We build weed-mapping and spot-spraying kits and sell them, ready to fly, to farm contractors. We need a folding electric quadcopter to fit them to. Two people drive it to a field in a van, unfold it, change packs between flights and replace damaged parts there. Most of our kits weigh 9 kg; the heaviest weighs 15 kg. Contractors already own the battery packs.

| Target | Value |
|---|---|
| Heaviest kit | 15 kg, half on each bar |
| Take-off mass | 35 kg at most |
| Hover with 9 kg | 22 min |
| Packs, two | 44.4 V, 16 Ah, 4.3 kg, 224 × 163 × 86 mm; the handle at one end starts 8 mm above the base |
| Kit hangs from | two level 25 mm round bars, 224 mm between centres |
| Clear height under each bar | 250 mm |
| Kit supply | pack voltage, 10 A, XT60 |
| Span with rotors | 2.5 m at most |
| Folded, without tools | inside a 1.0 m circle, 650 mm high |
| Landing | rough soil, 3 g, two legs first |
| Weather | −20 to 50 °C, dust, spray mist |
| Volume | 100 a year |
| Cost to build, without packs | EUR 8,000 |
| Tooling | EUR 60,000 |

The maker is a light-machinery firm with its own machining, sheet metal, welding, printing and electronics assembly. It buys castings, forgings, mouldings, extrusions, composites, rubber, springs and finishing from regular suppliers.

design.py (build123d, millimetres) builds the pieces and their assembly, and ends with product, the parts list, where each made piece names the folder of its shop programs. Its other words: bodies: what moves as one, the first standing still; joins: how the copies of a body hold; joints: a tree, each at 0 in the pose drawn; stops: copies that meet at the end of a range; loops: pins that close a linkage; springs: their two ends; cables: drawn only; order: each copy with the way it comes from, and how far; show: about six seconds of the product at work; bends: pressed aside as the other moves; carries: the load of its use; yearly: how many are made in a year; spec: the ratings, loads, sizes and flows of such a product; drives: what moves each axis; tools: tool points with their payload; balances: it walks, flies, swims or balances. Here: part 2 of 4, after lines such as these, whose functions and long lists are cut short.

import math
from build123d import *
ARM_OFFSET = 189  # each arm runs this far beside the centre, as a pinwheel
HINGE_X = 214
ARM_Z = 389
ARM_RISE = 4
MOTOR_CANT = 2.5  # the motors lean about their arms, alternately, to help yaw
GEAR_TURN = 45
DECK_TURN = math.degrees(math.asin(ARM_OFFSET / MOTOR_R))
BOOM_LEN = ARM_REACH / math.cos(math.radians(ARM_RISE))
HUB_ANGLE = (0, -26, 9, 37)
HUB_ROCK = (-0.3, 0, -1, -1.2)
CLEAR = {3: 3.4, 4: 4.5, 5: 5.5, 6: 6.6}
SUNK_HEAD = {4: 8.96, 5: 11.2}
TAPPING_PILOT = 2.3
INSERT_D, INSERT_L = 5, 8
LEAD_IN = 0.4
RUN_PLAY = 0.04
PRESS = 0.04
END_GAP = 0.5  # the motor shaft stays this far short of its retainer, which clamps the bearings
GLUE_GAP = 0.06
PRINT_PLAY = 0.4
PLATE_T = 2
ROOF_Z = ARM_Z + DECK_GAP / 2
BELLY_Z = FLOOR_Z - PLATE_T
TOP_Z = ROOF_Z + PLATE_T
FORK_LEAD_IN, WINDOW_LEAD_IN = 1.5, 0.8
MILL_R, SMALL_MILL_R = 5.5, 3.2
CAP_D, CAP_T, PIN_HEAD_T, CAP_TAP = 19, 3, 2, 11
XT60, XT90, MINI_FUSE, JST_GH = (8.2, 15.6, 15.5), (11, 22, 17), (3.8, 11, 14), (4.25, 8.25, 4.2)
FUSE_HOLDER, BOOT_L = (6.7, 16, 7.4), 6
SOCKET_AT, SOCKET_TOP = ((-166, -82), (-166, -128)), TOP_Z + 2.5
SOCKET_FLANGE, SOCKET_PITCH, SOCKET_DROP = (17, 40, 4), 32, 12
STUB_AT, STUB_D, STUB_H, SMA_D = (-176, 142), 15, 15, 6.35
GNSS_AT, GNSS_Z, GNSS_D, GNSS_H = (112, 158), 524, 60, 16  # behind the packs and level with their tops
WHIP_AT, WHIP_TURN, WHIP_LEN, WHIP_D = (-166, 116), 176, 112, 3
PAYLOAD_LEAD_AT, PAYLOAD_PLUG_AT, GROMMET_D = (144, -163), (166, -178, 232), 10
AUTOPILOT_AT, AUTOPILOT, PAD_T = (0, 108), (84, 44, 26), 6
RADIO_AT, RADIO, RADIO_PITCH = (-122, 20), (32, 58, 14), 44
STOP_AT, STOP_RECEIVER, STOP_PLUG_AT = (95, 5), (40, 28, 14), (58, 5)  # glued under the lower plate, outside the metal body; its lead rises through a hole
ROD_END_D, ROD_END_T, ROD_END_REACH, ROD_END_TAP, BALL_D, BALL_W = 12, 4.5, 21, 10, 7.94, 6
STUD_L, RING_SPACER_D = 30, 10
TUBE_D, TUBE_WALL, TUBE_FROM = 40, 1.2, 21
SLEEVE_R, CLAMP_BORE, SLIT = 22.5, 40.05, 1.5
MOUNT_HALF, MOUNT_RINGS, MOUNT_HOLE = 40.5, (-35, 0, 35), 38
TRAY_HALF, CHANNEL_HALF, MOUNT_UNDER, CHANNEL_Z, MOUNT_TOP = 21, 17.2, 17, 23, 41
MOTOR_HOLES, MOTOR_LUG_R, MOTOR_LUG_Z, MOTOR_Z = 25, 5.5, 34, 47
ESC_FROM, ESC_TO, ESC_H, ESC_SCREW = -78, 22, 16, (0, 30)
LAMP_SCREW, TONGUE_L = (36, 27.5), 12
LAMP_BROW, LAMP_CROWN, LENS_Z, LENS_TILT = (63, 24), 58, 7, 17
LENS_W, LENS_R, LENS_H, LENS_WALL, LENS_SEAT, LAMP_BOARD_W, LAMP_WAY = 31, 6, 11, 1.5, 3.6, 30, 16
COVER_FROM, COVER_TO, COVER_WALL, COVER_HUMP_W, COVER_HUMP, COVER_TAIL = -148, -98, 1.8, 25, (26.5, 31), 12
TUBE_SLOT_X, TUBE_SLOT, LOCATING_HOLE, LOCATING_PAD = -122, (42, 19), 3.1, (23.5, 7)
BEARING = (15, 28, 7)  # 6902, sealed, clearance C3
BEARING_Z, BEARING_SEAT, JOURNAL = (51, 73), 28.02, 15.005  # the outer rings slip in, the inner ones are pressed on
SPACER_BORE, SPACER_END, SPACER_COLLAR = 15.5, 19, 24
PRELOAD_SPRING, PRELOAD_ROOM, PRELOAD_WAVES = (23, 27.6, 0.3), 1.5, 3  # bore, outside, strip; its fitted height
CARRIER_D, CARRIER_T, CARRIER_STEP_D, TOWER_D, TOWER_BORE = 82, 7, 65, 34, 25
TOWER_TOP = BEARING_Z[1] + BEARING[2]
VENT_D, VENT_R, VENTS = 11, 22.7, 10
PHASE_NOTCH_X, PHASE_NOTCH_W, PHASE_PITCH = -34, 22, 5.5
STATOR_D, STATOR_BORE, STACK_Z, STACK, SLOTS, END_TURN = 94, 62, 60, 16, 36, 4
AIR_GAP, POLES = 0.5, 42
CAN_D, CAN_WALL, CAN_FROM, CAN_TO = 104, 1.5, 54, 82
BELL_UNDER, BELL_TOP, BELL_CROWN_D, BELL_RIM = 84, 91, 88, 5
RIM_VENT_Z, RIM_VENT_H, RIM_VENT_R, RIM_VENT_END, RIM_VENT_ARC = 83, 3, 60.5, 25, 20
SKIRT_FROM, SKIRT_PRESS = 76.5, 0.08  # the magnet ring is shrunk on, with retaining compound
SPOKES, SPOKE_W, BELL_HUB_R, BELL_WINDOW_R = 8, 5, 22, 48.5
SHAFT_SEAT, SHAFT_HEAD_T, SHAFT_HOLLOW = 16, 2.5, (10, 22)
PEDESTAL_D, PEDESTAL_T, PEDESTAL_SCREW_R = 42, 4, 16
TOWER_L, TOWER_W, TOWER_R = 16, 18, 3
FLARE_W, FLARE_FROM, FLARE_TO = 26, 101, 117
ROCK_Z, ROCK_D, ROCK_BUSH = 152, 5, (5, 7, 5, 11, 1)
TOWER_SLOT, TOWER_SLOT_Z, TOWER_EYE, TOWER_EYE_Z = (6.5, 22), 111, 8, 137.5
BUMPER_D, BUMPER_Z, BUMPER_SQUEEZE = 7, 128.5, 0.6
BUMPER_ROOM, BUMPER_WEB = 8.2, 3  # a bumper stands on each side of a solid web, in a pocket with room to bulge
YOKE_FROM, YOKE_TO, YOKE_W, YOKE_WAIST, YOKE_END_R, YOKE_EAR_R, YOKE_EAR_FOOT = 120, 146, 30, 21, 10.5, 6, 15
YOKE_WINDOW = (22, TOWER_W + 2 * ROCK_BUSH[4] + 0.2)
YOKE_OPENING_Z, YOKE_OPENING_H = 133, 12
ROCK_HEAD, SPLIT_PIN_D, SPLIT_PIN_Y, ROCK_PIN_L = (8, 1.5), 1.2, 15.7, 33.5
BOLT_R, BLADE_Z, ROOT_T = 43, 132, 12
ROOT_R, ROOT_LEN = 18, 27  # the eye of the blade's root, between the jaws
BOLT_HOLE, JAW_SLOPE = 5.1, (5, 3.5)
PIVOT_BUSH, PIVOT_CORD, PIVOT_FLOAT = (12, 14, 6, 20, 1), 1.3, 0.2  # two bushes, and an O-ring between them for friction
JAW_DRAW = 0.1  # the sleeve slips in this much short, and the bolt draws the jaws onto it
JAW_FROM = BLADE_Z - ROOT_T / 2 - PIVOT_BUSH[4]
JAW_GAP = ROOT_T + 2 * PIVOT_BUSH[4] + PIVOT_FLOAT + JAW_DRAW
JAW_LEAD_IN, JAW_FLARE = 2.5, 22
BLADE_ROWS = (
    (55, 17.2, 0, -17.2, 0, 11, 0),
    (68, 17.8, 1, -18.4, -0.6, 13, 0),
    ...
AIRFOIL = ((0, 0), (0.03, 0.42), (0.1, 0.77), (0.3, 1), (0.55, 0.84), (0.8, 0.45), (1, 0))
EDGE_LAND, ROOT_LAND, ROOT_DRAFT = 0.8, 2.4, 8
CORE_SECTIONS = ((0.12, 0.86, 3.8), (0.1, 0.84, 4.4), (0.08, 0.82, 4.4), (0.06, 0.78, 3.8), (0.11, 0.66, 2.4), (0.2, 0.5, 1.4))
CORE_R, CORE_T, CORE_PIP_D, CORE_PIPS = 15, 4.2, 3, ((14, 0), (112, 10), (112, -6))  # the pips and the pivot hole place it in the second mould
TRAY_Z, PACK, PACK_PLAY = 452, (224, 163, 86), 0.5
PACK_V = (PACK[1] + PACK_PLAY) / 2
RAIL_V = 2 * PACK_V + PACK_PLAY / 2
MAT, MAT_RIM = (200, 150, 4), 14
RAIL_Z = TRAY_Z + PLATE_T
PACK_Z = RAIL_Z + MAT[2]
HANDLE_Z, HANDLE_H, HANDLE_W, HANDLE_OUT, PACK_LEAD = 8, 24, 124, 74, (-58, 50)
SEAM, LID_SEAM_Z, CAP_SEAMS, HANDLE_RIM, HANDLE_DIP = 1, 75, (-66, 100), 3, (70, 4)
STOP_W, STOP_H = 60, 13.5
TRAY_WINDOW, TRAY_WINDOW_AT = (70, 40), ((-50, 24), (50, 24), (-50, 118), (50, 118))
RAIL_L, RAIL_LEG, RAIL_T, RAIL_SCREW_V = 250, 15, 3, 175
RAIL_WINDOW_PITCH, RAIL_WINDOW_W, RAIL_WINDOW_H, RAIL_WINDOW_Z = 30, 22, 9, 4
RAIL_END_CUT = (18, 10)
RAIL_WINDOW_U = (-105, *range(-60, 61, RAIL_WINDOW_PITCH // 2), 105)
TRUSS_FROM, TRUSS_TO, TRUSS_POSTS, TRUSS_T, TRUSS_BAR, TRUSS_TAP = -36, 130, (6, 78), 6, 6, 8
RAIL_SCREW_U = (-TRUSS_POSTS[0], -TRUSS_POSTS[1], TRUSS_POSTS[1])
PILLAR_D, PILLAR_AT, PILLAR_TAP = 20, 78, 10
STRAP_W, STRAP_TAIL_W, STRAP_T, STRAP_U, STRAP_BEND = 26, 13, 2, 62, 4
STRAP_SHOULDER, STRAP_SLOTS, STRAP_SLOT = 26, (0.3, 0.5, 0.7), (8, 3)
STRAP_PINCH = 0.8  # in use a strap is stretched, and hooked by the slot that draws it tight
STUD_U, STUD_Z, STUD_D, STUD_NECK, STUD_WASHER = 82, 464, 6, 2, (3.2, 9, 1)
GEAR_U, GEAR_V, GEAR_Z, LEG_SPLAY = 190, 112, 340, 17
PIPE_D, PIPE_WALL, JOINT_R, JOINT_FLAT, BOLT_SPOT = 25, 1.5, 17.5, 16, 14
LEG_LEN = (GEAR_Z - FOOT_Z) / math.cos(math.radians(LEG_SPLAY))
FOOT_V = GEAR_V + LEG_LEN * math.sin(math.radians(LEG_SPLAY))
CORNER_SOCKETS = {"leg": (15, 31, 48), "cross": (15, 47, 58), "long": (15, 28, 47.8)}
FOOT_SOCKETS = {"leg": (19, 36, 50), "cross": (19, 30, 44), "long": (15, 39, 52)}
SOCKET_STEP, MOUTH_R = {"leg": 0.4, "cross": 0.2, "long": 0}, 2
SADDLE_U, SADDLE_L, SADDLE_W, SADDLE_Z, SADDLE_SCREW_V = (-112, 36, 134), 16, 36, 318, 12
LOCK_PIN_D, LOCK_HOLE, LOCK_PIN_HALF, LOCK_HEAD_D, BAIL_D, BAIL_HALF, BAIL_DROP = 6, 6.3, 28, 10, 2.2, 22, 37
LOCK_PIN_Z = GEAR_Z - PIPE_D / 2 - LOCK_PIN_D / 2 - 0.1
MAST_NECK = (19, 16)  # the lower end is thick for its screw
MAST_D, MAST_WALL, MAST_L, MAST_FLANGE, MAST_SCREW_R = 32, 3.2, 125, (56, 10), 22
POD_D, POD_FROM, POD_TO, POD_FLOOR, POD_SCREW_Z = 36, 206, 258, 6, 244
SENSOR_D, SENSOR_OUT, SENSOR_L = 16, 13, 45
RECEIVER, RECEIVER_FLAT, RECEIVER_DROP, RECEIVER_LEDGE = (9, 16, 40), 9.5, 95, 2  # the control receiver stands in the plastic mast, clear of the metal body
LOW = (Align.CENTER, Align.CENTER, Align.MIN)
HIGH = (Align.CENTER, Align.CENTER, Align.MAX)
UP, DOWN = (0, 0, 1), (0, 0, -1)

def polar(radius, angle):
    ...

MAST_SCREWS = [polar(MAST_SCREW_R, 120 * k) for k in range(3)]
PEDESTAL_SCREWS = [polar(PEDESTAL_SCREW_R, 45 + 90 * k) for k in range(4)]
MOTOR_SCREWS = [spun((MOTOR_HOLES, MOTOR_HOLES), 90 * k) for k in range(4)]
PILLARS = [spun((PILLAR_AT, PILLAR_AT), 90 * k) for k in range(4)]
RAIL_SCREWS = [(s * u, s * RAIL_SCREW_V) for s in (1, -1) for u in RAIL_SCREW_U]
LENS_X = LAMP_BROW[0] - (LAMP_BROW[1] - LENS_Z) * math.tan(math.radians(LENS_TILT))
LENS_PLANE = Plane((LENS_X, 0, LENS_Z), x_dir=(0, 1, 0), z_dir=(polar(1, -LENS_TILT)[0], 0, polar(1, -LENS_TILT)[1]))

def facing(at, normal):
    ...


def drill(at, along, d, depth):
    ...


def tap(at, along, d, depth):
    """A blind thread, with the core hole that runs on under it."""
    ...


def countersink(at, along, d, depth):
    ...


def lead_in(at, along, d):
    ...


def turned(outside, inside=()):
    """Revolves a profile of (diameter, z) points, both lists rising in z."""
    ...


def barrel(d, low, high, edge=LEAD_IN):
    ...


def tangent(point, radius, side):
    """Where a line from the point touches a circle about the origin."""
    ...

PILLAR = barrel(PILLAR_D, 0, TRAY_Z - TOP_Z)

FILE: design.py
def make_cable_sleeve():
    inner = TUBE_D / 2 + PRINT_PLAY / 2
    low, high = COVER_HUMP
    with BuildPart() as cover:
        with BuildSketch(Plane.XZ):
            Polygon((COVER_FROM, 0), (COVER_TO, 0), (COVER_TO, high), (COVER_FROM, low), align=None)
        extrude(amount=COVER_HUMP_W / 2, both=True)
        fillet(cover.edges().filter_by(lambda e: e.length > COVER_TO - COVER_FROM + 0.01), 5)
        with Locations(facing((COVER_FROM, 0, 0), (1, 0, 0))):
            Cylinder(inner + COVER_WALL, COVER_TO - COVER_FROM, align=LOW)
        with BuildSketch(Plane.XY.offset(low - 4.5)):
            with Locations((COVER_FROM, 0)):
                SlotOverall(2 * COVER_TAIL, 10)
        extrude(amount=4)
        drill((COVER_FROM - COVER_TAIL, 0, 0), (1, 0, 0), 2 * inner, COVER_TO - COVER_FROM + COVER_TAIL)
        with BuildSketch(Plane.XZ):
            Polygon((COVER_FROM + 6, 0), (COVER_TO, 0), (COVER_TO, high - COVER_WALL), (COVER_FROM + 12, low - 1), (COVER_FROM + 6, inner), align=None)
        extrude(amount=TUBE_SLOT[1] / 2, both=True, mode=Mode.SUBTRACT)
    return cover.part


def make_lamp_housing():
    chin = LAMP_BROW[0] - (LAMP_BROW[1] + SLEEVE_R + 1) * math.tan(math.radians(LENS_TILT))
    with BuildPart() as housing:
        with BuildSketch(Plane.YZ.offset(MOUNT_HALF)) as section:
            Circle(SLEEVE_R)
            Rectangle(2 * SLEEVE_R, MOUNT_TOP, align=(Align.CENTER, Align.MIN))
            chamfer(section.vertices().group_by(Axis.Y)[-1], 2.5)
        extrude(amount=LAMP_BROW[0] - MOUNT_HALF + 1)
        with BuildSketch(Plane.XZ):
            Polygon((0, -SLEEVE_R - 1), (chin, -SLEEVE_R - 1), LAMP_BROW, (LAMP_CROWN, MOUNT_TOP - 3), (LAMP_CROWN - 4, MOUNT_TOP + 1), (0, MOUNT_TOP + 1), align=None)
        extrude(amount=TUBE_D, both=True, mode=Mode.INTERSECT)
        with Locations((MOUNT_HALF, 0, MOUNT_TOP)):  # the tongue lies in the mount's channel
            Box(TONGUE_L, 2 * CHANNEL_HALF - PRINT_PLAY, MOUNT_TOP - CHANNEL_Z - PRINT_PLAY / 2, align=(Align.MAX, Align.CENTER, Align.MAX))
        with BuildSketch(LENS_PLANE):
            RectangleRounded(LENS_W + PRINT_PLAY, LENS_W + PRINT_PLAY, LENS_R)
        extrude(amount=-LENS_SEAT, mode=Mode.SUBTRACT)
        drill((MOUNT_HALF, 0, LENS_Z), (1, 0, 0), LAMP_WAY, LENS_X - MOUNT_HALF)
        for side in (1, -1):
            drill((LAMP_SCREW[0], side * CHANNEL_HALF, LAMP_SCREW[1]), (0, -side, 0), TAPPING_PILOT, 11)
    return housing.part


def make_lamp_lens():
    with BuildPart() as lens:
        with BuildSketch():
            RectangleRounded(LENS_W, LENS_W, LENS_R)
        extrude(amount=LENS_H, taper=3)
        fillet(lens.edges().group_by(Axis.Z)[-1], 2.5)
        with BuildSketch():
            RectangleRounded(LENS_W - 2 * LENS_WALL, LENS_W - 2 * LENS_WALL, LENS_R - LENS_WALL)
        extrude(amount=LENS_H - LENS_WALL, taper=4, mode=Mode.SUBTRACT)
    return lens.part


# ================================================================ motor
STACK_TOP = STACK_Z + STACK
CARRIER_OUTSIDE = (
    *barrel(CARRIER_D, MOTOR_Z, MOTOR_Z + CARRIER_T, 0.8), (CARRIER_STEP_D, MOTOR_Z + CARRIER_T), (CARRIER_STEP_D, STACK_Z), (STATOR_BORE - GLUE_GAP, STACK_Z),
    (STATOR_BORE - GLUE_GAP, STACK_TOP - 0.8), (STATOR_BORE - 1.6, STACK_TOP), (TOWER_D, STACK_TOP), (TOWER_D, TOWER_TOP - LEAD_IN), (TOWER_D - 2 * LEAD_IN, TOWER_TOP),
)
CARRIER_INSIDE = (
    (BEARING_SEAT + 2 * LEAD_IN, MOTOR_Z), (BEARING_SEAT, MOTOR_Z + LEAD_IN), (BEARING_SEAT, BEARING_Z[0] + BEARING[2]), (TOWER_BORE, BEARING_Z[0] + BEARING[2]),
    (TOWER_BORE, BEARING_Z[1] - PRELOAD_ROOM), (BEARING_SEAT, BEARING_Z[1] - PRELOAD_ROOM), (BEARING_SEAT, TOWER_TOP - LEAD_IN), (BEARING_SEAT + 2 * LEAD_IN, TOWER_TOP),
)
CARRIER_VENTS = [polar(VENT_R, 360 * k / VENTS) for k in range(VENTS)]


def phase_notch():
    """The phase leads drop through it, and pass under the magnet ring."""
    with BuildSketch(Plane.XY.offset(MOTOR_Z)) as notch:
        with Locations((PHASE_NOTCH_X, 0)):
            RectangleRounded(PHASE_NOTCH_W, PHASE_NOTCH_W, SMALL_MILL_R, align=(Align.MAX, Align.CENTER))
    return notch.sketch


def make_stator_carrier():
    with BuildPart() as carrier:
        turned(CARRIER_OUTSIDE, CARRIER_INSIDE)
        extrude(phase_notch(), CARRIER_T, mode=Mode.SUBTRACT)
        for x, y in CARRIER_VENTS:
            drill((x, y, MOTOR_Z), UP, VENT_D, STACK_TOP - MOTOR_Z)
        for x, y in MOTOR_SCREWS:
            drill((x, y, MOTOR_Z), UP, 4, CARRIER_T)
    return carrier.part


SPACER_L = BEARING_Z[1] - BEARING_Z[0] - BEARING[2]
BEARING_SPACER = ((SPACER_END, 0), (SPACER_END, 1), (SPACER_COLLAR, 3.5), (SPACER_COLLAR, SPACER_L - 3.5), (SPACER_END, SPACER_L - 1), (SPACER_END, SPACER_L))


def make_bearing_spacer():
    """Takes the retainer screw's force past the balls. Its collar centres it for the shaft."""
    with BuildPart() as spacer:
        turned(BEARING_SPACER)
        drill((0, 0, 0), UP, SPACER_BORE, SPACER_L)
    return spacer.part


SPIGOT_D = CAN_D - 2 * CAN_WALL + SKIRT_PRESS
BELL_OUTSIDE = ((SPIGOT_D - 2 * LEAD_IN, SKIRT_FROM), (SPIGOT_D, SKIRT_FROM + LEAD_IN), (SPIGOT_D, CAN_TO), (CAN_D, CAN_TO), (CAN_D, CAN_TO + BELL_RIM), (BELL_CROWN_D, BELL_TOP))
BELL_INSIDE = ((2 * BELL_WINDOW_R, SKIRT_FROM), (2 * BELL_WINDOW_R, TOWER_TOP), (SHAFT_SEAT, TOWER_TOP), (SHAFT_SEAT, BELL_TOP - LEAD_IN), (SHAFT_SEAT + 2 * LEAD_IN, BELL_TOP))


def bell_hollow():
    """Between the skirt and the hub, which bears on the upper bearing's inner ring."""
    with BuildSketch(Plane.XY.offset(TOWER_TOP)) as hollow:
        Circle(BELL_WINDOW_R)
        Circle(CAP_D / 2, mode=Mode.SUBTRACT)
    return hollow.sketch


def bell_windows():
    with BuildSketch(Plane.XY.offset(BELL_UNDER)) as windows:
        Circle(BELL_WINDOW_R)
        Circle(BELL_HUB_R, mode=Mode.SUBTRACT)
        for k in range(SPOKES // 2):
            Rectangle(CAN_D, SPOKE_W, rotation=360 * k / SPOKES, mode=Mode.SUBTRACT)
        fillet(windows.vertices(), SMALL_MILL_R)
    return windows.sketch


def make_bell_cap():
    with BuildPart() as cap:
        turned(BELL_OUTSIDE, BELL_INSIDE)
        extrude(bell_hollow(), BELL_UNDER - TOWER_TOP, mode=Mode.SUBTRACT)
        extrude(bell_windows(), BELL_TOP - BELL_UNDER, mode=Mode.SUBTRACT)
        with BuildSketch(Plane.XY.offset(RIM_VENT_Z)):  # vents in the rim, between the spokes
            for k in range(SPOKES):
                middle = 360 * (k + 0.5) / SPOKES
                SlotArc(Edge.make_circle(RIM_VENT_R, start_angle=middle - RIM_VENT_ARC / 2, end_angle=middle + RIM_VENT_ARC / 2), RIM_VENT_END)
        extrude(amount=RIM_VENT_H, mode=Mode.SUBTRACT)
        for x, y in PEDESTAL_SCREWS:
            drill((x, y, BELL_TOP), DOWN, 3, BELL_TOP - BELL_UNDER)
    return cap.part


SHAFT_END, SHAFT_TOP = BEARING_Z[0] + END_GAP, BELL_TOP + SHAFT_HEAD_T
MOTOR_SHAFT = (
    (JOURNAL - 1.6, SHAFT_END), (JOURNAL, SHAFT_END + 0.8), (JOURNAL, TOWER_TOP + 0.5), (SHAFT_SEAT + PRESS, TOWER_TOP + 1.5), (SHAFT_SEAT + PRESS, BELL_TOP),
    (CAP_D - RUN_PLAY, BELL_TOP), (CAP_D - RUN_PLAY, SHAFT_TOP - LEAD_IN), (CAP_D - 2 * LEAD_IN, SHAFT_TOP),
)


def make_motor_shaft():
    with BuildPart() as shaft:
        turned(MOTOR_SHAFT)
        tap((0, 0, SHAFT_END), UP, 4, CAP_TAP)
        drill((0, 0, SHAFT_TOP), DOWN, *SHAFT_HOLLOW)
    return shaft.part


def make_motor_stator():
    with BuildPart() as stator:
        with BuildSketch(Plane.XY.offset(STACK_Z)):
            Circle(STATOR_D / 2)
            Circle(STATOR_BORE / 2, mode=Mode.SUBTRACT)
            with PolarLocations(STATOR_D / 2, SLOTS, start_angle=180 / SLOTS):
                Rectangle(4, 2, mode=Mode.SUBTRACT)
        extrude(amount=STACK)
        with BuildSketch(Plane.YZ.offset(STATOR_BORE / 2 + 5)) as coil:
            with Locations((0, STACK_Z + STACK / 2)):
                RectangleRounded(5.8, STACK + 2 * END_TURN, 2.5)
        winding = extrude(coil.sketch, (STATOR_D - STATOR_BORE) / 2 - 6.5, mode=Mode.PRIVATE)
        with PolarLocations(0, SLOTS):
            add(winding)
    return stator.part


def make_magnet_ring():
    with BuildPart() as ring:
        turned(((CAN_D, CAN_FROM), (CAN_D, CAN_TO)), ((CAN_D - 2 * CAN_WALL, CAN_FROM), (CAN_D - 2 * CAN_WALL, CAN_TO)))
        with BuildSketch(Plane.XY.offset(STACK_Z)):
            with PolarLocations(STATOR_D / 2 + AIR_GAP, POLES):
                Rectangle((CAN_D - STATOR_D - CAN_WALL) / 2 - AIR_GAP, 6, align=(Align.MIN, Align.CENTER))
        extrude(amount=STACK)
    return ring.part


# ================================================================ rocking hub and blades
PEDESTAL_TOP, PILOT_DEPTH = ROCK_Z + TOWER_L / 2, SHAFT_HEAD_T + 0.2


def tower_plan(width=TOWER_W):
    with BuildSketch(Plane.XY.offset(BELL_TOP)) as plan:
        RectangleRounded(TOWER_L, width, TOWER_R)
    return plan.sketch


def tower_side():
    """Seen along the blades: the tower flares toward its foot."""
    half = ((FLARE_W / 2, BELL_TOP), (FLARE_W / 2, FLARE_FROM), (TOWER_W / 2, FLARE_TO), (TOWER_W / 2, PEDESTAL_TOP))
    with BuildSketch(Plane.YZ) as side:
        Polygon(*half, *[(-y, z) for y, z in reversed(half)], align=None)
    return side.sketch


def over_tower(run_out=MILL_R):
    """What is cut away to round the tower's top."""
    with BuildSketch(Plane.XZ) as waste:
        with Locations((0, ROCK_Z - run_out - 1)):
            Rectangle(2 * PEDESTAL_D, PEDESTAL_D, align=(Align.CENTER, Align.MIN))
        with Locations((0, ROCK_Z - TOWER_L)):
            SlotCenterToCenter(2 * TOWER_L, TOWER_L, rotation=90, mode=Mode.SUBTRACT)
        fillet(waste.vertices().group_by(Axis.Y)[0].sort_by(Axis.X)[1:3], run_out)
    return waste.sketch


def tower_slot():
    with BuildSketch(Plane.XZ) as slot:
        with Locations((0, TOWER_SLOT_Z)):
            SlotOverall(TOWER_SLOT[1], TOWER_SLOT[0], rotation=90)
    return slot.sketch


def make_hub_pedestal():
    with BuildPart() as pedestal:
        extrude(tower_plan(), PEDESTAL_TOP - BELL_TOP)
        extrude(tower_plan(FLARE_W), FLARE_TO - BELL_TOP)
        extrude(tower_side(), TOWER_L, both=True, mode=Mode.INTERSECT)
        for waste in (over_tower(), tower_slot()):
            extrude(waste, TOWER_W, both=True, mode=Mode.SUBTRACT)
        with Locations((0, 0, BELL_TOP)):
            Cylinder(PEDESTAL_D / 2, PEDESTAL_T, align=LOW)
        drill((0, 0, BELL_TOP), UP, CAP_D, PILOT_DEPTH)  # centres on the shaft's head
        for x, y in PEDESTAL_SCREWS:
            drill((x, y, BELL_TOP), UP, CLEAR[3], PEDESTAL_T)
        for z, d in ((ROCK_Z, ROCK_BUSH[1]), (TOWER_EYE_Z, TOWER_EYE)):
            drill((0, -TOWER_W / 2, z), (0, 1, 0), d, TOWER_W)
        for side in (1, -1):
            lead_in((0, side * TOWER_W / 2, ROCK_Z), (0, -side, 0), ROCK_BUSH[1])
            drill((side * BUMPER_WEB / 2, 0, BUMPER_Z), (side, 0, 0), BUMPER_ROOM, TOWER_L)
    return pedestal.part


BUMPER_L = (YOKE_WINDOW[0] - BUMPER_WEB) / 2 + BUMPER_SQUEEZE


def make_hub_bumper():
    with BuildPart() as bumper:
        Cylinder(BUMPER_D / 2, BUMPER_L, align=LOW)
    return bumper.part


YOKE_HALF, YOKE_TOP = BOLT_R + YOKE_END_R, ROCK_Z + YOKE_EAR_R


def yoke_plan():
    x, y = tangent((YOKE_WAIST - BOLT_R, YOKE_W / 2), YOKE_END_R, -1)
    half = ((YOKE_WAIST, -YOKE_W / 2), (BOLT_R + x, -y), (BOLT_R + x, y), (YOKE_WAIST, YOKE_W / 2))
    with BuildSketch(Plane.XY.offset(YOKE_FROM)) as plan:
        Polygon(*half, *[(-a, -b) for a, b in half], align=None)
        with Locations((BOLT_R, 0), (-BOLT_R, 0)):
            Circle(YOKE_END_R)
        RectangleRounded(*YOKE_WINDOW, SMALL_MILL_R, mode=Mode.SUBTRACT)
    return plan.sketch


def yoke_side():
    """Seen along the rocking pin: the ears, and upper jaws that slope off at their ends."""
    x, z = tangent((YOKE_EAR_FOOT, YOKE_TO - ROCK_Z), YOKE_EAR_R, 1)
    half = ((YOKE_HALF + 1, YOKE_FROM), (YOKE_HALF + 1, YOKE_TO - JAW_SLOPE[1]), (YOKE_HALF + 1 - JAW_SLOPE[0], YOKE_TO), (YOKE_EAR_FOOT, YOKE_TO), (x, ROCK_Z + z))
    with BuildSketch(Plane.XZ) as side:
        Polygon(*half, *[(-a, b) for a, b in reversed(half)], align=None)
        fillet([v for v in side.vertices() if abs(abs(v.X) - YOKE_EAR_FOOT) < 1e-6], MILL_R)
        with Locations((0, ROCK_Z)):
            Circle(YOKE_EAR_R)
    return side.sketch


def yoke_gaps():
    with BuildSketch(Plane.XZ) as gaps:
        with Locations((0, YOKE_OPENING_Z)):
            RectangleRounded(YOKE_WINDOW[0], YOKE_OPENING_H, SMALL_MILL_R)
        with Locations((0, JAW_FROM + JAW_GAP / 2)):
            with GridLocations(2 * YOKE_WAIST + BOLT_R, 0, 2, 1):
                RectangleRounded(BOLT_R, JAW_GAP, SMALL_MILL_R)
            mouth, run = YOKE_HALF - JAW_LEAD_IN, BOLT_R + YOKE_WAIST - YOKE_HALF + JAW_LEAD_IN
            wide = JAW_GAP / 2 + run * math.tan(math.radians(JAW_FLARE))
            with PolarLocations(mouth, 2):  # the jaws' mouths flare
                Polygon((0, -JAW_GAP / 2), (run, -wide), (run, wide), (0, JAW_GAP / 2), align=None)
    return gaps.sketch


def make_blade_yoke():
    with BuildPart() as yoke:
        extrude(yoke_plan(), YOKE_TOP + 1 - YOKE_FROM)
        chamfer(yoke.faces().sort_by(Axis.Z)[0].inner_wires().edges(), WINDOW_LEAD_IN)
        extrude(yoke_side(), YOKE_W, both=True, mode=Mode.INTERSECT)
        extrude(yoke_gaps(), YOKE_W, both=True, mode=Mode.SUBTRACT)
        drill((0, -YOKE_W / 2, ROCK_Z), (0, 1, 0), ROCK_D, YOKE_W)
        for side in (1, -1):
            drill((side * BOLT_R, 0, YOKE_FROM), UP, BOLT_HOLE, YOKE_TO - YOKE_FROM)
            countersink((side * BOLT_R, 0, YOKE_TO), DOWN, SUNK_HEAD[5], (SUNK_HEAD[5] - 5) / 2)
            lead_in((0, side * YOKE_W / 2, ROCK_Z), (0, -side, 0), ROCK_D)
    return yoke.part


ROCKING_PIN = ((ROCK_D - RUN_PLAY - 1.2, -ROCK_PIN_L), (ROCK_D - RUN_PLAY, 0.6 - ROCK_PIN_L), (ROCK_D - RUN_PLAY, 0), (ROCK_HEAD[0], 0), (ROCK_HEAD[0], ROCK_HEAD[1] - LEAD_IN), (ROCK_HEAD[0] - 2 * LEAD_IN, ROCK_HEAD[1]))
SPLIT_PIN_Z = -YOKE_W / 2 - SPLIT_PIN_Y


def make_rocking_pin():
    with BuildPart() as pin:
        turned(ROCKING_PIN)
        drill((0, -ROCK_D, SPLIT_PIN_Z), (0, 1, 0), SPLIT_PIN_D, 2 * ROCK_D)
    return pin.part


SLEEVE_L = JAW_GAP - JAW_DRAW
BLADE_SLEEVE = barrel(PIVOT_BUSH[0] - RUN_PLAY, 0, SLEEVE_L)


def make_blade_sleeve():
    with BuildPart() as bush:
        turned(BLADE_SLEEVE)
        drill((0, 0, 0), UP, BOLT_HOLE, SLEEVE_L)
    return bush.part


def blade_skin(radius, lead_y, lead_z, trail_y, trail_z, thickness, camber, side):
    """Points on the upper (side 1) or lower skin (-1) of a section, or on its mean line (0)."""
    return [
        Vector(radius - BOLT_R, lead_y + (trail_y - lead_y) * f, lead_z + (trail_z - lead_z) * f + 4 * camber * f * (1 - f) + side * (EDGE_LAND + (thickness - EDGE_LAND) * full) / 2)
        for f, full in AIRFOIL
    ]


def blade_section(row):
    """A cambered section whose edges end in a small land, where the mould parts."""
    upper, lower, steps = blade_skin(*row, 1), blade_skin(*row, -1), [f for f, _ in AIRFOIL]
    return Face(Wire([Edge.make_spline(upper, parameters=steps), Edge.make_line(upper[-1], lower[-1]), Edge.make_spline(lower, parameters=steps), Edge.make_line(lower[0], upper[0])]))


def core_row(row, begin, end, thickness):
    """The core's section lies on a part of the blade's mean line."""
    radius, lead_y, lead_z, trail_y, trail_z, _, camber = row
    lead, trail = ((lead_y + (trail_y - lead_y) * f, lead_z + (trail_z - lead_z) * f + 4 * camber * f * (1 - f)) for f in (begin, end))
    return radius, *lead, *trail, thickness, camber * (end - begin) ** 2


CORE_ROWS = [core_row(row, *section) for row, section in zip(BLADE_ROWS, CORE_SECTIONS)]


def blade_form(rows=BLADE_ROWS, radius=ROOT_R, thickness=ROOT_T):
    """A flat, drafted root that runs into a loft."""
    with BuildPart() as form:
        with BuildSketch():
            with Locations(((ROOT_LEN - ROOT_R) / 2, 0)):
                SlotOverall(ROOT_LEN - ROOT_R + 2 * radius, 2 * radius)
        extrude(amount=ROOT_LAND / 2, both=True)
        for cheek in form.faces().filter_by(Plane.XY):
            extrude(cheek, (thickness - ROOT_LAND) / 2, taper=ROOT_DRAFT)
        loft([blade_section(row) for row in rows])
    return form.part


def core_with_pips():
    with BuildPart() as core:
        add(blade_form(CORE_ROWS, CORE_R, CORE_T))
        with Locations(*CORE_PIPS):
            Cylinder(CORE_PIP_D / 2, 4 * ROOT_T)
    return core.part


def make_shank_core_ccw(pivot=PIVOT_BUSH[1]):
    with BuildPart() as core:
        add(core_with_pips())
        add(blade_form(), mode=Mode.INTERSECT)
        drill((0, 0, -ROOT_T), UP, pivot, 2 * ROOT_T)
    return core.part


def make_shank_core_cw():
    return mirror(make_shank_core_ccw(), Plane.XZ)


def make_blade_ccw():
    """It turns counter-clockwise, seen from above, and pulls with 2.6 kN."""
    with BuildPart() as blade:
        add(blade_form())
        add(core_with_pips(), mode=Mode.SUBTRACT)
        drill((0, 0, -ROOT_T), UP, PIVOT_BUSH[1], 2 * ROOT_T)
    return blade.part


def make_blade_cw():
    return mirror(make_blade_ccw(), Plane.XZ)


# ================================================================ pack tray
TRUSS_H = TRAY_Z - TOP_Z


def truss_side():
    a, b = TRUSS_POSTS
    half = TRUSS_BAR / 2 + 0.5
    with BuildSketch() as side:
        Polygon((TRUSS_FROM, 0), (TRUSS_TO, 0), (TRUSS_TO, 2), (b + half, TRUSS_H), (a - half, TRUSS_H), (TRUSS_FROM, 2), align=None)
        for post, end in ((a - half, TRUSS_FROM), (b + half, TRUSS_TO)):
            slope = (TRUSS_H - 2) / (end - post)
            peak = TRUSS_H - (TRUSS_BAR - 1) * math.hypot(1, slope)
            with BuildSketch(mode=Mode.SUBTRACT) as window:
                Polygon((post, TRUSS_BAR - 2), (post + (peak - TRUSS_BAR + 2) / slope, TRUSS_BAR - 2), (post, peak), align=None)
                fillet(window.vertices(), 2)
        with Locations(((a + b) / 2, 0)):  # the latch stands in this arch
            RectangleRounded(b - a - 2 * half, 2 * (TRUSS_H - TRUSS_BAR), 3, mode=Mode.SUBTRACT)
    return side.sketch


def make_tray_truss():
    with BuildPart() as truss:
        extrude(Plane.XZ * truss_side(), TRUSS_T / 2, both=True)
        for u in TRUSS_POSTS:
            tap((u, 0, 0), UP, 3, TRUSS_TAP)
            tap((u, 0, TRUSS_H), DOWN, 3, TRUSS_TAP)
    return truss.part


def make_tray_pillar():
    with BuildPart() as pillar:
        turned(PILLAR)
        tap((0, 0, 0), UP, 4, PILLAR_TAP)
        tap((0, 0, TRUSS_H), DOWN, 4, PILLAR_TAP)
    return pillar.part


STOP_U = PACK[0] / 2 + PACK_PLAY
TRAY_END = STOP_U - PLATE_T - 2


def tray_plan():
    with BuildSketch() as plan:
        Rectangle(2 * TRAY_END, 2 * (RAIL_V + RAIL_LEG))
        chamfer(plan.vertices(), 6)
        with Locations(*[(u, side * v) for u, v in TRAY_WINDOW_AT for side in (1, -1)]):
            RectangleRounded(*TRAY_WINDOW, 8, mode=Mode.SUBTRACT)
        with Locations(*RAIL_SCREWS):
            Circle(CLEAR[3] / 2, mode=Mode.SUBTRACT)
        with Locations(*PILLARS):
            Circle(CLEAR[4] / 2, mode=Mode.SUBTRACT)
    return plan.sketch


def make_pack_tray():
    plan = tray_plan()
    with BuildPart() as tray:
        extrude(plan, PLATE_T)
        with BuildSketch(Plane.XZ) as lips:  # end stops, bent up
            with Locations((0, 0)):
                RectangleRounded(2 * (STOP_U + PLATE_T), 4 * STOP_H, 2 * PLATE_T, align=(Align.CENTER, Align.MIN))
            with Locations((0, PLATE_T)):
                RectangleRounded(2 * STOP_U, 4 * STOP_H, PLATE_T, align=(Align.CENTER, Align.MIN), mode=Mode.SUBTRACT)
            Rectangle(4 * STOP_U, 2 * STOP_H, mode=Mode.INTERSECT)
            Rectangle(2 * TRAY_END - 2, 4 * STOP_H, mode=Mode.SUBTRACT)
        stops = extrude(lips.sketch, STOP_W / 2, both=True, mode=Mode.PRIVATE)
        with Locations((0, PACK_V, 0), (0, -PACK_V, 0)):
            add(stops)
    return tray.part


def make_pack_mat():
    with BuildPart() as mat:
        with BuildSketch():
            RectangleRounded(*MAT[:2], 8)
            RectangleRounded(MAT[0] - 2 * MAT_RIM, MAT[1] - 2 * MAT_RIM, 8, mode=Mode.SUBTRACT)
            Rectangle(2 * MAT_RIM, MAT[1])
        extrude(amount=MAT[2])
    return mat.part


def rail_corners():
    with BuildSketch() as corners:
        for side in (1, -1):
            with Locations((side * RAIL_L / 2, RAIL_LEG)):
                Polygon((0, -RAIL_END_CUT[1]), (side * RAIL_END_CUT[0], 0), (0, RAIL_END_CUT[1]), (-side * RAIL_END_CUT[0], 0), align=None)
    return corners.sketch


def rail_lattice():
    with BuildSketch(Plane.XZ) as lattice:
        for u in RAIL_WINDOW_U:
            rise = RAIL_WINDOW_H / 2 * (1 if u % RAIL_WINDOW_PITCH else -1)
            with Locations((u, RAIL_WINDOW_Z + RAIL_WINDOW_H / 2)):
                Polygon((-RAIL_WINDOW_W / 2, -rise), (RAIL_WINDOW_W / 2, -rise), (0, rise), align=None)
        fillet(lattice.vertices(), 1.6)
    return lattice.sketch


def make_tray_rail():
    with BuildPart() as rail:
        with BuildSketch(Plane.YZ):
            Rectangle(RAIL_LEG, RAIL_T, align=Align.MIN)
            Rectangle(RAIL_T, RAIL_LEG, align=Align.MIN)
        extrude(amount=RAIL_L / 2, both=True)
        extrude(rail_corners(), RAIL_T, UP, mode=Mode.SUBTRACT)
        extrude(rail_lattice(), RAIL_T, (0, 1, 0), mode=Mode.SUBTRACT)
        for u in RAIL_SCREW_U:
            drill((u, RAIL_SCREW_V - RAIL_V, 0), UP, CLEAR[3], RAIL_T)
        for u in (STUD_U, -STUD_U):
            drill((u, 0, STUD_Z - RAIL_Z), (0, 1, 0), 3, RAIL_T)
    return rail.part


STRAP_V = RAIL_V + RAIL_T
STRAP_Z = PACK_Z + PACK[2] - STRAP_PINCH
STRAP_DROP = STRAP_Z - STUD_Z

def strap_tail():
    """One hanging end, seen from the side: x along the pack, y up from the pack's top."""
    knee, eye = Vector(0, -STRAP_SHOULDER), Vector(STUD_U - STRAP_U, -STRAP_DROP)
    slant = (eye - knee).get_signed_angle(Vector(1, 0), Vector(0, 0, -1))
    with BuildSketch() as tail:
        Polygon((-STRAP_W / 2, -STRAP_BEND), (-STRAP_W / 2, knee.Y), (-STRAP_TAIL_W / 4, knee.Y - 9), (STRAP_TAIL_W * 0.7, knee.Y - 9), (STRAP_W / 2, knee.Y), (STRAP_W / 2, -STRAP_BEND), align=None)
        with Locations((knee + eye) / 2):
            SlotCenterToCenter((eye - knee).length, STRAP_TAIL_W, rotation=slant)
        with Locations(*[knee + (eye - knee) * f for f in STRAP_SLOTS]):
            SlotOverall(*STRAP_SLOT, rotation=slant, mode=Mode.SUBTRACT)
        with Locations(eye):
            Circle(STUD_D / 2 + 0.1, mode=Mode.SUBTRACT)
    return tail.sketch


def make_pack_strap():
    tail = strap_tail()
    with BuildPart() as strap:
        with BuildSketch(Plane.YZ):
            with Locations((0, STRAP_T)):
                RectangleRounded(2 * (STRAP_V + STRAP_T), STRAP_DROP, STRAP_BEND + STRAP_T, align=(Align.CENTER, Align.MAX))
            RectangleRounded(2 * STRAP_V, STRAP_DROP, STRAP_BEND, align=(Align.CENTER, Align.MAX), mode=Mode.SUBTRACT)
            Rectangle(4 * STRAP_V, 2 * STRAP_BEND, mode=Mode.INTERSECT)
        extrude(amount=STRAP_W / 2, both=True)
        for v in (STRAP_V, -STRAP_V - STRAP_T):
            extrude(Plane.XZ.offset(v) * tail, STRAP_T, dir=(0, -1, 0))
    return strap.part


# ================================================================ landing gear
def socket_ways(hand, foot):
    """For each socket of a joint on the +v side: its way and its bolt's way. hand 1 stands at the +u end."""
    lean, drop = math.sin(math.radians(LEG_SPLAY)), math.cos(math.radians(LEG_SPLAY))
    leg = Vector(0, -lean, drop) if foot else Vector(0, lean, -drop)
    return {"leg": (leg, Vector(hand, 0, 0)), "cross": (Vector(0, -1, 0), Vector(hand, 0, 0)), "long": (Vector(-hand, 0, 0), Vector(0, 1, 0))}


def gear_joint(hand, foot):
    sockets, ways = FOOT_SOCKETS if foot else CORNER_SOCKETS, socket_ways(hand, foot)
    with BuildPart() as joint:
        Sphere(JOINT_R - 0.1, rotation=(20, 30, 10))
        for name, (way, _) in ways.items():
            with Locations(facing((0, 0, 0), way)):
                Cylinder(JOINT_R - SOCKET_STEP[name], sockets[name][2], align=LOW)
            fillet(joint.edges().filter_by(GeomType.CIRCLE).sort_by(lambda edge: edge.arc_center.dot(way))[-1], MOUTH_R)
        with Locations((hand * JOINT_FLAT, 0, 0)):  # the flat that it is printed on
            Box(10, 200, 200, align=(Align.MIN if hand > 0 else Align.MAX, Align.CENTER, Align.CENTER), mode=Mode.SUBTRACT)
        for name, (way, across) in ways.items():
            seat, bolt, mouth = sockets[name]
            drill(way * seat, way, PIPE_D + PRINT_PLAY, mouth - seat)
            countersink(way * mouth, -way, PIPE_D + PRINT_PLAY + 1.6, 1)
            drill(way * bolt - across * JOINT_R, across, CLEAR[6], 2 * JOINT_R)
            for side in (1, -1):
                drill(way * bolt + across * side * JOINT_FLAT, across * side, BOLT_SPOT, 2)
    return joint.part


def make_left_corner():
    return gear_joint(1, False)


def make_right_corner():
    return gear_joint(-1, False)


def make_left_foot():
    return gear_joint(1, True)


def make_right_foot():
    return gear_joint(-1, True)


# each tube: its span from joint to joint, and the sockets at its two ends
PIPES = {
    "leg": (LEG_LEN, FOOT_SOCKETS["leg"], CORNER_SOCKETS["leg"]),
    "cross rail": (2 * GEAR_V, CORNER_SOCKETS["cross"], CORNER_SOCKETS["cross"]),
    "long rail": (2 * GEAR_U, CORNER_SOCKETS["long"], CORNER_SOCKETS["long"]),
    "cross skid": (2 * FOOT_V, FOOT_SOCKETS["cross"], FOOT_SOCKETS["cross"]),
    "long skid": (2 * GEAR_U, FOOT_SOCKETS["long"], FOOT_SOCKETS["long"]),
}
PIPE_END_PLAY = 0.3


def pipe_sizes(name):
    span, first, last = PIPES[name]
    return first[0] + PIPE_END_PLAY, span - last[0] - PIPE_END_PLAY, (first[1], span - last[1])


def gear_pipe(name):
    start, end, holes = pipe_sizes(name)
    with BuildPart() as pipe:
        with BuildSketch(Plane.XY.offset(start)):
            Circle(PIPE_D / 2)
            Circle(PIPE_D / 2 - PIPE_WALL, mode=Mode.SUBTRACT)
        extrude(amount=end - start)
        for z in holes:
            drill((-PIPE_D, 0, z), (1, 0, 0), CLEAR[6], 2 * PIPE_D)
    return pipe.part


def make_leg():
    return gear_pipe("leg")


def make_cross_rail():
    return gear_pipe("cross rail")


def make_long_rail():
    return gear_pipe("long rail")


def make_cross_skid():
    return gear_pipe("cross skid")


def make_long_skid():
    return gear_pipe("long skid")


def make_saddle():
    with BuildPart() as saddle:
        with BuildSketch(Plane.YZ) as side:
            with Locations((0, BELLY_Z - GEAR_Z)):
                Rectangle(SADDLE_W, BELLY_Z - SADDLE_Z, align=(Align.CENTER, Align.MAX))
            with Locations((0, -PIPE_D - PRINT_PLAY / 2)):
                SlotCenterToCenter(2 * PIPE_D, PIPE_D + PRINT_PLAY, rotation=90, mode=Mode.SUBTRACT)
            chamfer(side.vertices().group_by(Axis.Y)[0], 1)
        extrude(amount=SADDLE_L / 2, both=True)
        drill((0, -SADDLE_W, LOCK_PIN_Z - GEAR_Z), (0, 1, 0), LOCK_HOLE, 2 * SADDLE_W)
        for side in (1, -1):
            drill((0, side * SADDLE_SCREW_V, BELLY_Z - GEAR_Z), DOWN, INSERT_D, INSERT_L + 1.5)
    return saddle.part


MAST_OUTSIDE = ((MAST_D - 1.6, -MAST_L), (MAST_D, 0.8 - MAST_L), (MAST_D, -MAST_FLANGE[1] - 3), (MAST_D + 6, -MAST_FLANGE[1]), (MAST_FLANGE[0], -MAST_FLANGE[1]), (MAST_FLANGE[0], 0))


def make_sensor_mast():
    (neck, length), bore = MAST_NECK, MAST_D - 2 * MAST_WALL
    with BuildPart() as mast:
        turned(MAST_OUTSIDE, ((neck, -MAST_L), (neck, length - MAST_L), (bore, length + bore - neck - MAST_L), (bore, 0)))
        with BuildSketch(Plane.XZ):  # a flat in the bore for the control receiver, and the sloping ledge that stops it
            ledge, low = RECEIVER_LEDGE - RECEIVER_FLAT, length - MAST_L
            Polygon((-MAST_D, 0), (-MAST_D, low), (ledge, low), (ledge, -RECEIVER_DROP - RECEIVER_LEDGE), (-RECEIVER_FLAT, -RECEIVER_DROP), (-RECEIVER_FLAT, 0), align=None)
        seat = extrude(amount=MAST_D, both=True, mode=Mode.PRIVATE)
        add(seat & Cylinder((MAST_D - MAST_WALL) / 2, MAST_L, align=HIGH, mode=Mode.PRIVATE))
        for x, y in MAST_SCREWS:
            drill((x, y, 0), DOWN, INSERT_D, MAST_FLANGE[1])
        drill((0, 0, POD_SCREW_Z - BELLY_Z), (-1, 0, 0), TAPPING_PILOT, MAST_D)
    return mast.part


def make_sensor_cap():
    seat, bore = BELLY_Z - MAST_L, MAST_D + PRINT_PLAY
    with BuildPart() as cap:
        turned(
            ((POD_D - 10, POD_FROM), (POD_D, POD_FROM + 5), (POD_D, POD_TO)),
            ((SENSOR_D + PRINT_PLAY, POD_FROM), (SENSOR_D + PRINT_PLAY, POD_FROM + POD_FLOOR), (MAST_D - 2 * MAST_WALL, POD_FROM + POD_FLOOR), (MAST_D - 2 * MAST_WALL, seat), (bore, seat), (bore, POD_TO)),
        )
        drill((0, 0, POD_SCREW_Z), (-1, 0, 0), CLEAR[3], POD_D)
    return cap.part


# ================================================================ bought parts
def sleeve(bore, outside, length):
    with BuildPart() as part:
        Cylinder(outside / 2, length, align=LOW)
        Cylinder(bore / 2, length, align=LOW, mode=Mode.SUBTRACT)
    return part.part


def hex_socket(across, top, depth):
    with BuildSketch(Plane.XY.offset(top)) as socket:
        RegularPolygon(across / 2, 6, major_radius=False)
    extrude(socket.sketch, -depth, mode=Mode.SUBTRACT)


def shank(d, length, top=0):
    return (d * 0.78, -length), (d, d * 0.12 - length), (d, top)


def cap_screw(d, length):
    head, key = {3: (5.5, 2.5), 4: (7, 3)}[d]
    with BuildPart() as screw:
        turned((*shank(d, length), (head, 0), (head, d * 0.9), (head * 0.9, d)))
        hex_socket(key, d, d * 0.55)
    return screw.part


def button_screw(d, length):
    head, high, key = {3: (5.7, 1.65, 2), 4: (7.6, 2.2, 2.5)}[d]
    with BuildPart() as screw:
        turned((*shank(d, length), (head, 0), (head, high * 0.15), (head * 0.8, high * 0.65), (head * 0.46, high)))
        hex_socket(key, high, high * 0.65)
    return screw.part


def sunk_screw(d, length):
    with BuildPart() as screw:
        turned((*shank(d, length, (d - SUNK_HEAD[d]) / 2), (SUNK_HEAD[d], 0)))
        hex_socket({4: 2.5, 5: 3}[d], 0, d * 0.4)
    return screw.part


def tapping_screw(length):
    with BuildPart() as screw:
        turned(((0.6, -length), (2.9, 2.3 - length), (2.9, 0), (5.5, 0), (5.5, 1.4), (3.6, 2.4)))
        with Locations((0, 0, 2.4)):
            Box(3, 0.7, 1.3, align=HIGH, mode=Mode.SUBTRACT)
            Box(0.7, 3, 1.3, align=HIGH, mode=Mode.SUBTRACT)
    return screw.part


def hex_bolt(length):
    with BuildPart() as bolt:
        turned(shank(6, length))
        with BuildSketch():
            RegularPolygon(5, 6, major_radius=False)
        extrude(amount=4)
    return bolt.part


def lock_nut(d):
    across, high, total = {3: (5.5, 2.4, 4), 5: (8, 4.7, 6.2), 6: (10, 5.2, 7)}[d]
    with BuildPart() as nut:
        with BuildSketch():
            RegularPolygon(across / 2, 6, major_radius=False)
        extrude(amount=high)
        with Locations((0, 0, high)):
            Cone(across * 0.47, across * 0.4, total - high, align=LOW)
        drill((0, 0, 0), UP, d, total)
    return nut.part


def hex_sleeve(across, bore, length):
    with BuildPart() as part:
        with BuildSketch():
            RegularPolygon(across / 2, 6, major_radius=False)
            Circle(bore / 2, mode=Mode.SUBTRACT)
        extrude(amount=length)
    return part.part


def flanged_bush(bore, housing, length, flange, thickness):
    seat = housing + PRESS  # sold this much over its H7 housing
    with BuildPart() as bush:
        turned(((seat - 0.8, thickness - length), (seat, thickness - length + 0.6), (seat, 0), (flange, 0), (flange, thickness)), ((bore, thickness - length), (bore, thickness)))
    return bush.part


def make_bearing_outer_ring():
    with BuildPart() as ring:
        turned(barrel(BEARING[1], 0, BEARING[2], 0.3), ((19.7, 0), (19.7, BEARING[2])))
    return ring.part


def make_bearing_inner_ring():
    return sleeve(BEARING[0], 19.2, BEARING[2])


def make_insert():
    with BuildPart() as insert:
        turned(((INSERT_D, -INSERT_L), (INSERT_D, 0)), ((4, -INSERT_L), (4, 0)))
    return insert.part


def make_preload_spring():
    """Its waves stand at their fitted height."""
    bore, outside, strip = PRELOAD_SPRING
    with BuildPart() as spring:
        for i in range(2 * PRELOAD_WAVES):
            for k in (i, i + 1):
                with BuildSketch(Plane.XZ.rotated((0, 0, 180 * k / PRELOAD_WAVES))):
                    with Locations((bore / 4, k % 2 * (PRELOAD_ROOM - strip))):
                        Rectangle(outside / 2, strip, align=Align.MIN)
            loft(ruled=True)
        Cylinder(outside / 2, 4 * PRELOAD_ROOM, mode=Mode.INTERSECT)
        Cylinder(bore / 2, 4 * PRELOAD_ROOM, mode=Mode.SUBTRACT)
    return spring.part


def make_friction_ring():
    with BuildPart() as ring:
        Torus((PIVOT_BUSH[0] + PIVOT_CORD) / 2, PIVOT_CORD / 2)
    return ring.part


def make_cable_tie():
    with BuildPart() as tie:
        with BuildSketch():
            Circle(4.3)
            with Locations((5.6, 0)):
                Rectangle(4, 4.5)
            Circle(3.2, mode=Mode.SUBTRACT)
        extrude(amount=2.5)
    return tie.part


def make_grommet():
    with BuildPart() as grommet:
        lip = GROMMET_D + 4
        turned(((lip, -1.5), (lip, 0), (GROMMET_D, 0), (GROMMET_D, PLATE_T), (lip, PLATE_T), (lip, PLATE_T + 1.5)), ((7, -1.5), (7, PLATE_T + 1.5)))
    return grommet.part


def make_strut_stud():
    with BuildPart() as stud:
        turned(shank(3, STUD_L))
    return stud.part


def make_rod_end():
    with BuildPart() as end:
        Cylinder(ROD_END_D / 2, ROD_END_T)
        with Locations(facing((ROD_END_D / 2 - 1, 0, 0), (1, 0, 0))):
            Cone(ROD_END_T / 2 - 0.1, 3.25, 5, align=LOW)
            with Locations((0, 0, 5)):
                Cylinder(3.25, ROD_END_REACH - ROD_END_D / 2 - 4, align=LOW)
        drill((ROD_END_REACH, 0, 0), (-1, 0, 0), 3, ROD_END_TAP)
        Sphere(BALL_D / 2 + 0.03, mode=Mode.SUBTRACT)
    return end.part


def make_rod_end_ball():
    with BuildPart() as ball:
        Sphere(BALL_D / 2)
        Box(BALL_D, BALL_D, BALL_W, mode=Mode.INTERSECT)
        Cylinder(3 / 2, BALL_W, mode=Mode.SUBTRACT)
    return ball.part


def make_split_pin():
    with BuildPart() as pin:
        Cylinder(0.5, ROCK_D + 2)
        with Locations(Pos(0, 0, -ROCK_D / 2 - 2) * Rot(90, 0, 0)):
            Torus(1.3, 0.42)
        for side in (1, -1):
            with Locations(facing((0, 0, ROCK_D / 2 + 0.5), (side, 0, 0.9))):
                Cylinder(0.4, 11, align=LOW)
    return pin.part


BAIL_EYE = -(SADDLE_W + BAIL_D) / 2 - 0.02
BAIL_ROOT = BAIL_EYE + 2 * BAIL_HALF


def make_lock_pin():
    with BuildPart() as pin:
        turned((*shank(LOCK_PIN_D, LOCK_PIN_HALF, SADDLE_W / 2), (LOCK_HEAD_D, SADDLE_W / 2), (LOCK_HEAD_D, LOCK_PIN_HALF - 1), (LOCK_HEAD_D - 2, LOCK_PIN_HALF)))
        drill((0, 0, BAIL_ROOT), (0, 1, 0), BAIL_D, LOCK_HEAD_D)
    return pin.part


def make_lock_bail():
    """It is rooted in the pin's head, and its eye springs over the pin's tip."""
    eye, bend = (LOCK_PIN_D + BAIL_D) / 2 + 0.05, BAIL_DROP - BAIL_HALF
    with BuildPart() as bail:
        with BuildLine(Plane.YZ) as wire:
            Line((0, BAIL_ROOT), (bend, BAIL_ROOT))
            ThreePointArc((bend, BAIL_ROOT), (BAIL_DROP, BAIL_ROOT - BAIL_HALF), (bend, BAIL_EYE))
            Line((bend, BAIL_EYE), (eye, BAIL_EYE))
        with BuildSketch(Plane((0, 0, BAIL_ROOT), z_dir=(0, 1, 0))):
            Circle(BAIL_D / 2 - 0.02)
        sweep(path=wire.line)
        with Locations((0, 0, BAIL_EYE)):
            Torus(eye, BAIL_D / 2 + 0.02)
    return bail.part


def make_motor_controller():
    with BuildPart() as esc:
        with Locations(((ESC_FROM + ESC_TO) / 2, 0, CHANNEL_Z)):
            Box(ESC_TO - ESC_FROM, 2 * CHANNEL_HALF - 0.1, ESC_H, align=LOW)
        chamfer(esc.edges().filter_by(Axis.X), 1)
        with Locations(((ESC_FROM + ESC_TO) / 2 + 10, 0, CHANNEL_Z + ESC_H)):  # cooling ribs
            with GridLocations(0, 5, 1, 6):
                Box(ESC_TO - ESC_FROM - 26, 2.5, 2.5, align=HIGH, mode=Mode.SUBTRACT)
        for side in (1, -1):
            drill((ESC_SCREW[0], side * CHANNEL_HALF, ESC_SCREW[1]), (0, -side, 0), 3, 6)
    return esc.part


def make_flight_pack():
    length, width, height = PACK
    end = -length / 2
    with BuildPart() as pack:
        with BuildSketch():
            RectangleRounded(length, width, 4)
        extrude(amount=height)
        chamfer(pack.edges().group_by(Axis.Z)[0], 2.5)
        chamfer(pack.edges().group_by(Axis.Z)[-1], 1.5)
        with Locations((10, width / 2, 44), (10, -width / 2, 44)):  # the case's sunk flanks
            Box(length - 76, 2.4, height - 24, mode=Mode.SUBTRACT)
        with BuildSketch(Plane.XY.offset(LID_SEAM_Z)):  # seams of the lid and of both end caps
            Rectangle(length, width)
            RectangleRounded(length - 2 * SEAM, width - 2 * SEAM, 4 - SEAM, mode=Mode.SUBTRACT)
        extrude(amount=SEAM, mode=Mode.SUBTRACT)
        with Locations(*[(u, side * width / 2, 0) for u in CAP_SEAMS for side in (1, -1)]):
            Box(SEAM, 2 * SEAM, height, align=LOW, mode=Mode.SUBTRACT)
        for side in (1, -1):
            drill((end + 26, side * width / 2, 52), (0, -side, 0), 40, 1.2)
        with BuildSketch(Plane.YZ.offset(end)):  # charge display
            with Locations((34, 73)):
                Trapezoid(74, 20, 70, rotation=180)
        extrude(amount=2, mode=Mode.SUBTRACT)
        with Locations(*[(end + 2, 36 - 10 * k, 76) for k in range(4)]):
            Box(2, 3, 7)
        with Locations(facing((end + 2, 52, 76), (-1, 0, 0))):
            Cylinder(4.5, 2, align=LOW)
        with BuildSketch(Plane.XY.offset(HANDLE_Z + HANDLE_H)):  # ribbed carrying handle
            with Locations((end + 10, 0)):
                RectangleRounded(2 * (HANDLE_OUT + 10), HANDLE_W, 24)
        extrude(amount=-HANDLE_H, taper=14)
        with BuildSketch(Plane.XY.offset(HANDLE_Z + HANDLE_H)):  # its rim stands out, and dips in the middle
            with Locations((end + 10, 0)):
                RectangleRounded(2 * (HANDLE_OUT + 10) + HANDLE_RIM, HANDLE_W + HANDLE_RIM, 24)
        extrude(amount=-HANDLE_RIM)
        with BuildSketch(Plane.YZ.offset(end - HANDLE_OUT / 2)):
            with Locations((0, HANDLE_Z + HANDLE_H + HANDLE_DIP[1] / 2)):
                Ellipse(HANDLE_DIP[0] / 2, HANDLE_DIP[1])
        extrude(amount=-HANDLE_OUT, mode=Mode.SUBTRACT)
        with BuildSketch(Plane.XY.offset(HANDLE_Z)):
            with Locations((end - HANDLE_OUT / 2 + 8, 0)):
                RectangleRounded(HANDLE_OUT - 20, HANDLE_W - 30, 12)
        extrude(amount=HANDLE_H, mode=Mode.SUBTRACT)
        with BuildSketch(Plane.YZ.offset(end - HANDLE_OUT)):
            with Locations((0, HANDLE_Z + HANDLE_H / 2 - 1)):
                with GridLocations(13, 0, 8, 1):
                    SlotOverall(16, 5, rotation=75)
        extrude(amount=18, mode=Mode.SUBTRACT)
    return pack.part


def plug_body(size, nose=0):
    """A keyed two-pole plug shell: two of its corners are cut."""
    width, length, height = size
    with BuildPart() as plug:
        with BuildSketch() as shell:
            Rectangle(width, length)
            chamfer(shell.vertices().group_by(Axis.Y)[-1], width / 3.5)
        extrude(amount=height)
        if nose:
            extrude(offset(shell.sketch, -1.2, kind=Kind.INTERSECTION, mode=Mode.PRIVATE), -nose)
        for side in (1, -1):
            drill((0, side * length * 0.23, height if not nose else -nose), DOWN if not nose else UP, width * 0.42, height / 2)
    return plug.part


PLUG_NOSE = 9


def make_plug_boot():
    with BuildPart() as boot:
        with BuildSketch():
            RectangleRounded(*XT60[:2], 2.5)
        extrude(amount=BOOT_L, taper=8)
    return boot.part


def make_pack_socket():
    """It is fitted from below, with its leads on, and its flange is sealed to the plate with silicone."""
    plug = plug_body(XT90, PLUG_NOSE)
    with BuildPart() as socket:
        with BuildSketch():
            RectangleRounded(*SOCKET_FLANGE[:2], 4)
            with Locations((0, SOCKET_PITCH / 2), (0, -SOCKET_PITCH / 2)):
                Circle(3 / 2, mode=Mode.SUBTRACT)
        extrude(amount=-SOCKET_FLANGE[2])
        with Locations((0, 0, SOCKET_TOP - ROOF_Z)):
            Box(XT90[0] + 2, XT90[1] + 2, SOCKET_TOP - ROOF_Z + SOCKET_DROP, align=HIGH)
            add(plug, mode=Mode.SUBTRACT)
    return socket.part


def make_arm_socket():
    plug = plug_body(XT90, PLUG_NOSE)
    shell = plug_body(XT90, 1)
    with BuildPart() as socket:
        with Locations((0, 0, -XT90[2])):
            add(shell)
        add(plug, mode=Mode.SUBTRACT)
    return socket.part


def make_signal_socket():
    with BuildPart() as socket:
        Box(*JST_GH, align=LOW)
        with Locations((0.3, 0, JST_GH[2])):
            Box(JST_GH[0] - 2, JST_GH[1] - 2, 3, align=HIGH, mode=Mode.SUBTRACT)
    return socket.part


def make_fuse():
    with BuildPart() as fuse:
        Box(*MINI_FUSE, align=LOW)
        chamfer(fuse.edges().group_by(Axis.Z)[-1], 0.6)
        Box(*FUSE_HOLDER, align=LOW)
    return fuse.part


def make_autopilot():
    length, width, height = AUTOPILOT
    with BuildPart() as unit:
        Box(length, width, height / 2, align=LOW)
        Box(width - 6, width - 6, height, align=LOW)
        fillet(unit.edges().filter_by(Axis.Z), 3)
    return unit.part


def make_radio():
    with BuildPart() as unit:
        Box(*RADIO, align=LOW)
        fillet(unit.edges().filter_by(Axis.Z), 3)
        for side in (1, -1):
            drill((0, side * RADIO_PITCH / 2, 0), UP, 3, 6)
    return unit.part


def make_control_receiver():
    with BuildPart() as unit:
        Box(*RECEIVER, align=LOW)
        fillet(unit.edges().filter_by(Axis.Z), 1)
    return unit.part


def make_stop_receiver():
    """The silicone that holds it also fills the hole round its lead."""
    with BuildPart() as unit:
        Box(*STOP_RECEIVER, align=HIGH)
        fillet(unit.edges().filter_by(Axis.Z), 3)
    return unit.part


SMA_L = 8


def make_receiver_antenna():
    with BuildPart() as antenna:
        turned(((SMA_D, -SMA_L), (SMA_D, 0), (STUB_D - 4, 0), (STUB_D, 4), (STUB_D, STUB_H - 4), (STUB_D - 5, STUB_H)))
    return antenna.part


def make_satellite_receiver():
    with BuildPart() as puck:
        Cylinder(GNSS_D / 2, GNSS_H, align=LOW)
        fillet(puck.edges().group_by(Axis.Z)[-1], GNSS_H / 2)
    return puck.part


def make_whip_antenna():
    with BuildPart() as antenna:
        turned(((9, -4.5), (9, 0), (SMA_D, 0), (SMA_D, SMA_L)))
        with Locations(facing((0, 0, -2.3), (1, 0, 0))):
            Cylinder(WHIP_D / 2, WHIP_LEN, align=LOW)
            with Locations((0, 0, WHIP_LEN)):
                Cylinder(WHIP_D / 2 + 0.6, 11, align=HIGH)
    return antenna.part


def make_height_sensor():
    with BuildPart() as sensor:
        turned(((SENSOR_D + 1, -SENSOR_OUT), (SENSOR_D + 2, 1 - SENSOR_OUT), (SENSOR_D + 2, 0), (SENSOR_D, 0), (SENSOR_D, SENSOR_L - SENSOR_OUT)))
    return sensor.part


# ================================================================ where everything stands
DECK, GEAR = Rot(0, 0, DECK_TURN), Rot(0, 0, GEAR_TURN)
FLIP, TURN_OVER = Rot(180, 0, 0), Rot(0, 180, 0)
FOUR = range(4)
HAND = (1, -1, 1, -1)  # right and left rotors turn counter-clockwise, far and near ones clockwise
SIDE = [Rot(0, 0, DECK_TURN + 90 * k) for k in FOUR]
ARM = [side * Pos(HINGE_X, -ARM_OFFSET, ARM_Z) for side in SIDE]
BOOM = [arm * Rot(0, -ARM_RISE, 0) for arm in ARM]
TIP = [boom * Pos(BOOM_LEN, 0, 0) * Rot(hand * MOTOR_CANT, 0, 0) for boom, hand in zip(BOOM, HAND)]
MOTOR = [tip * Rot(0, ARM_RISE, 0) for tip in TIP]
HUB = [MOTOR[k] * Rot(0, 0, HUB_ANGLE[k] - 90 * k) for k in FOUR]
YOKE = [hub * Pos(0, 0, ROCK_Z) * Rot(0, rock, 0) * Pos(0, 0, -ROCK_Z) for hub, rock in zip(HUB, HUB_ROCK)]
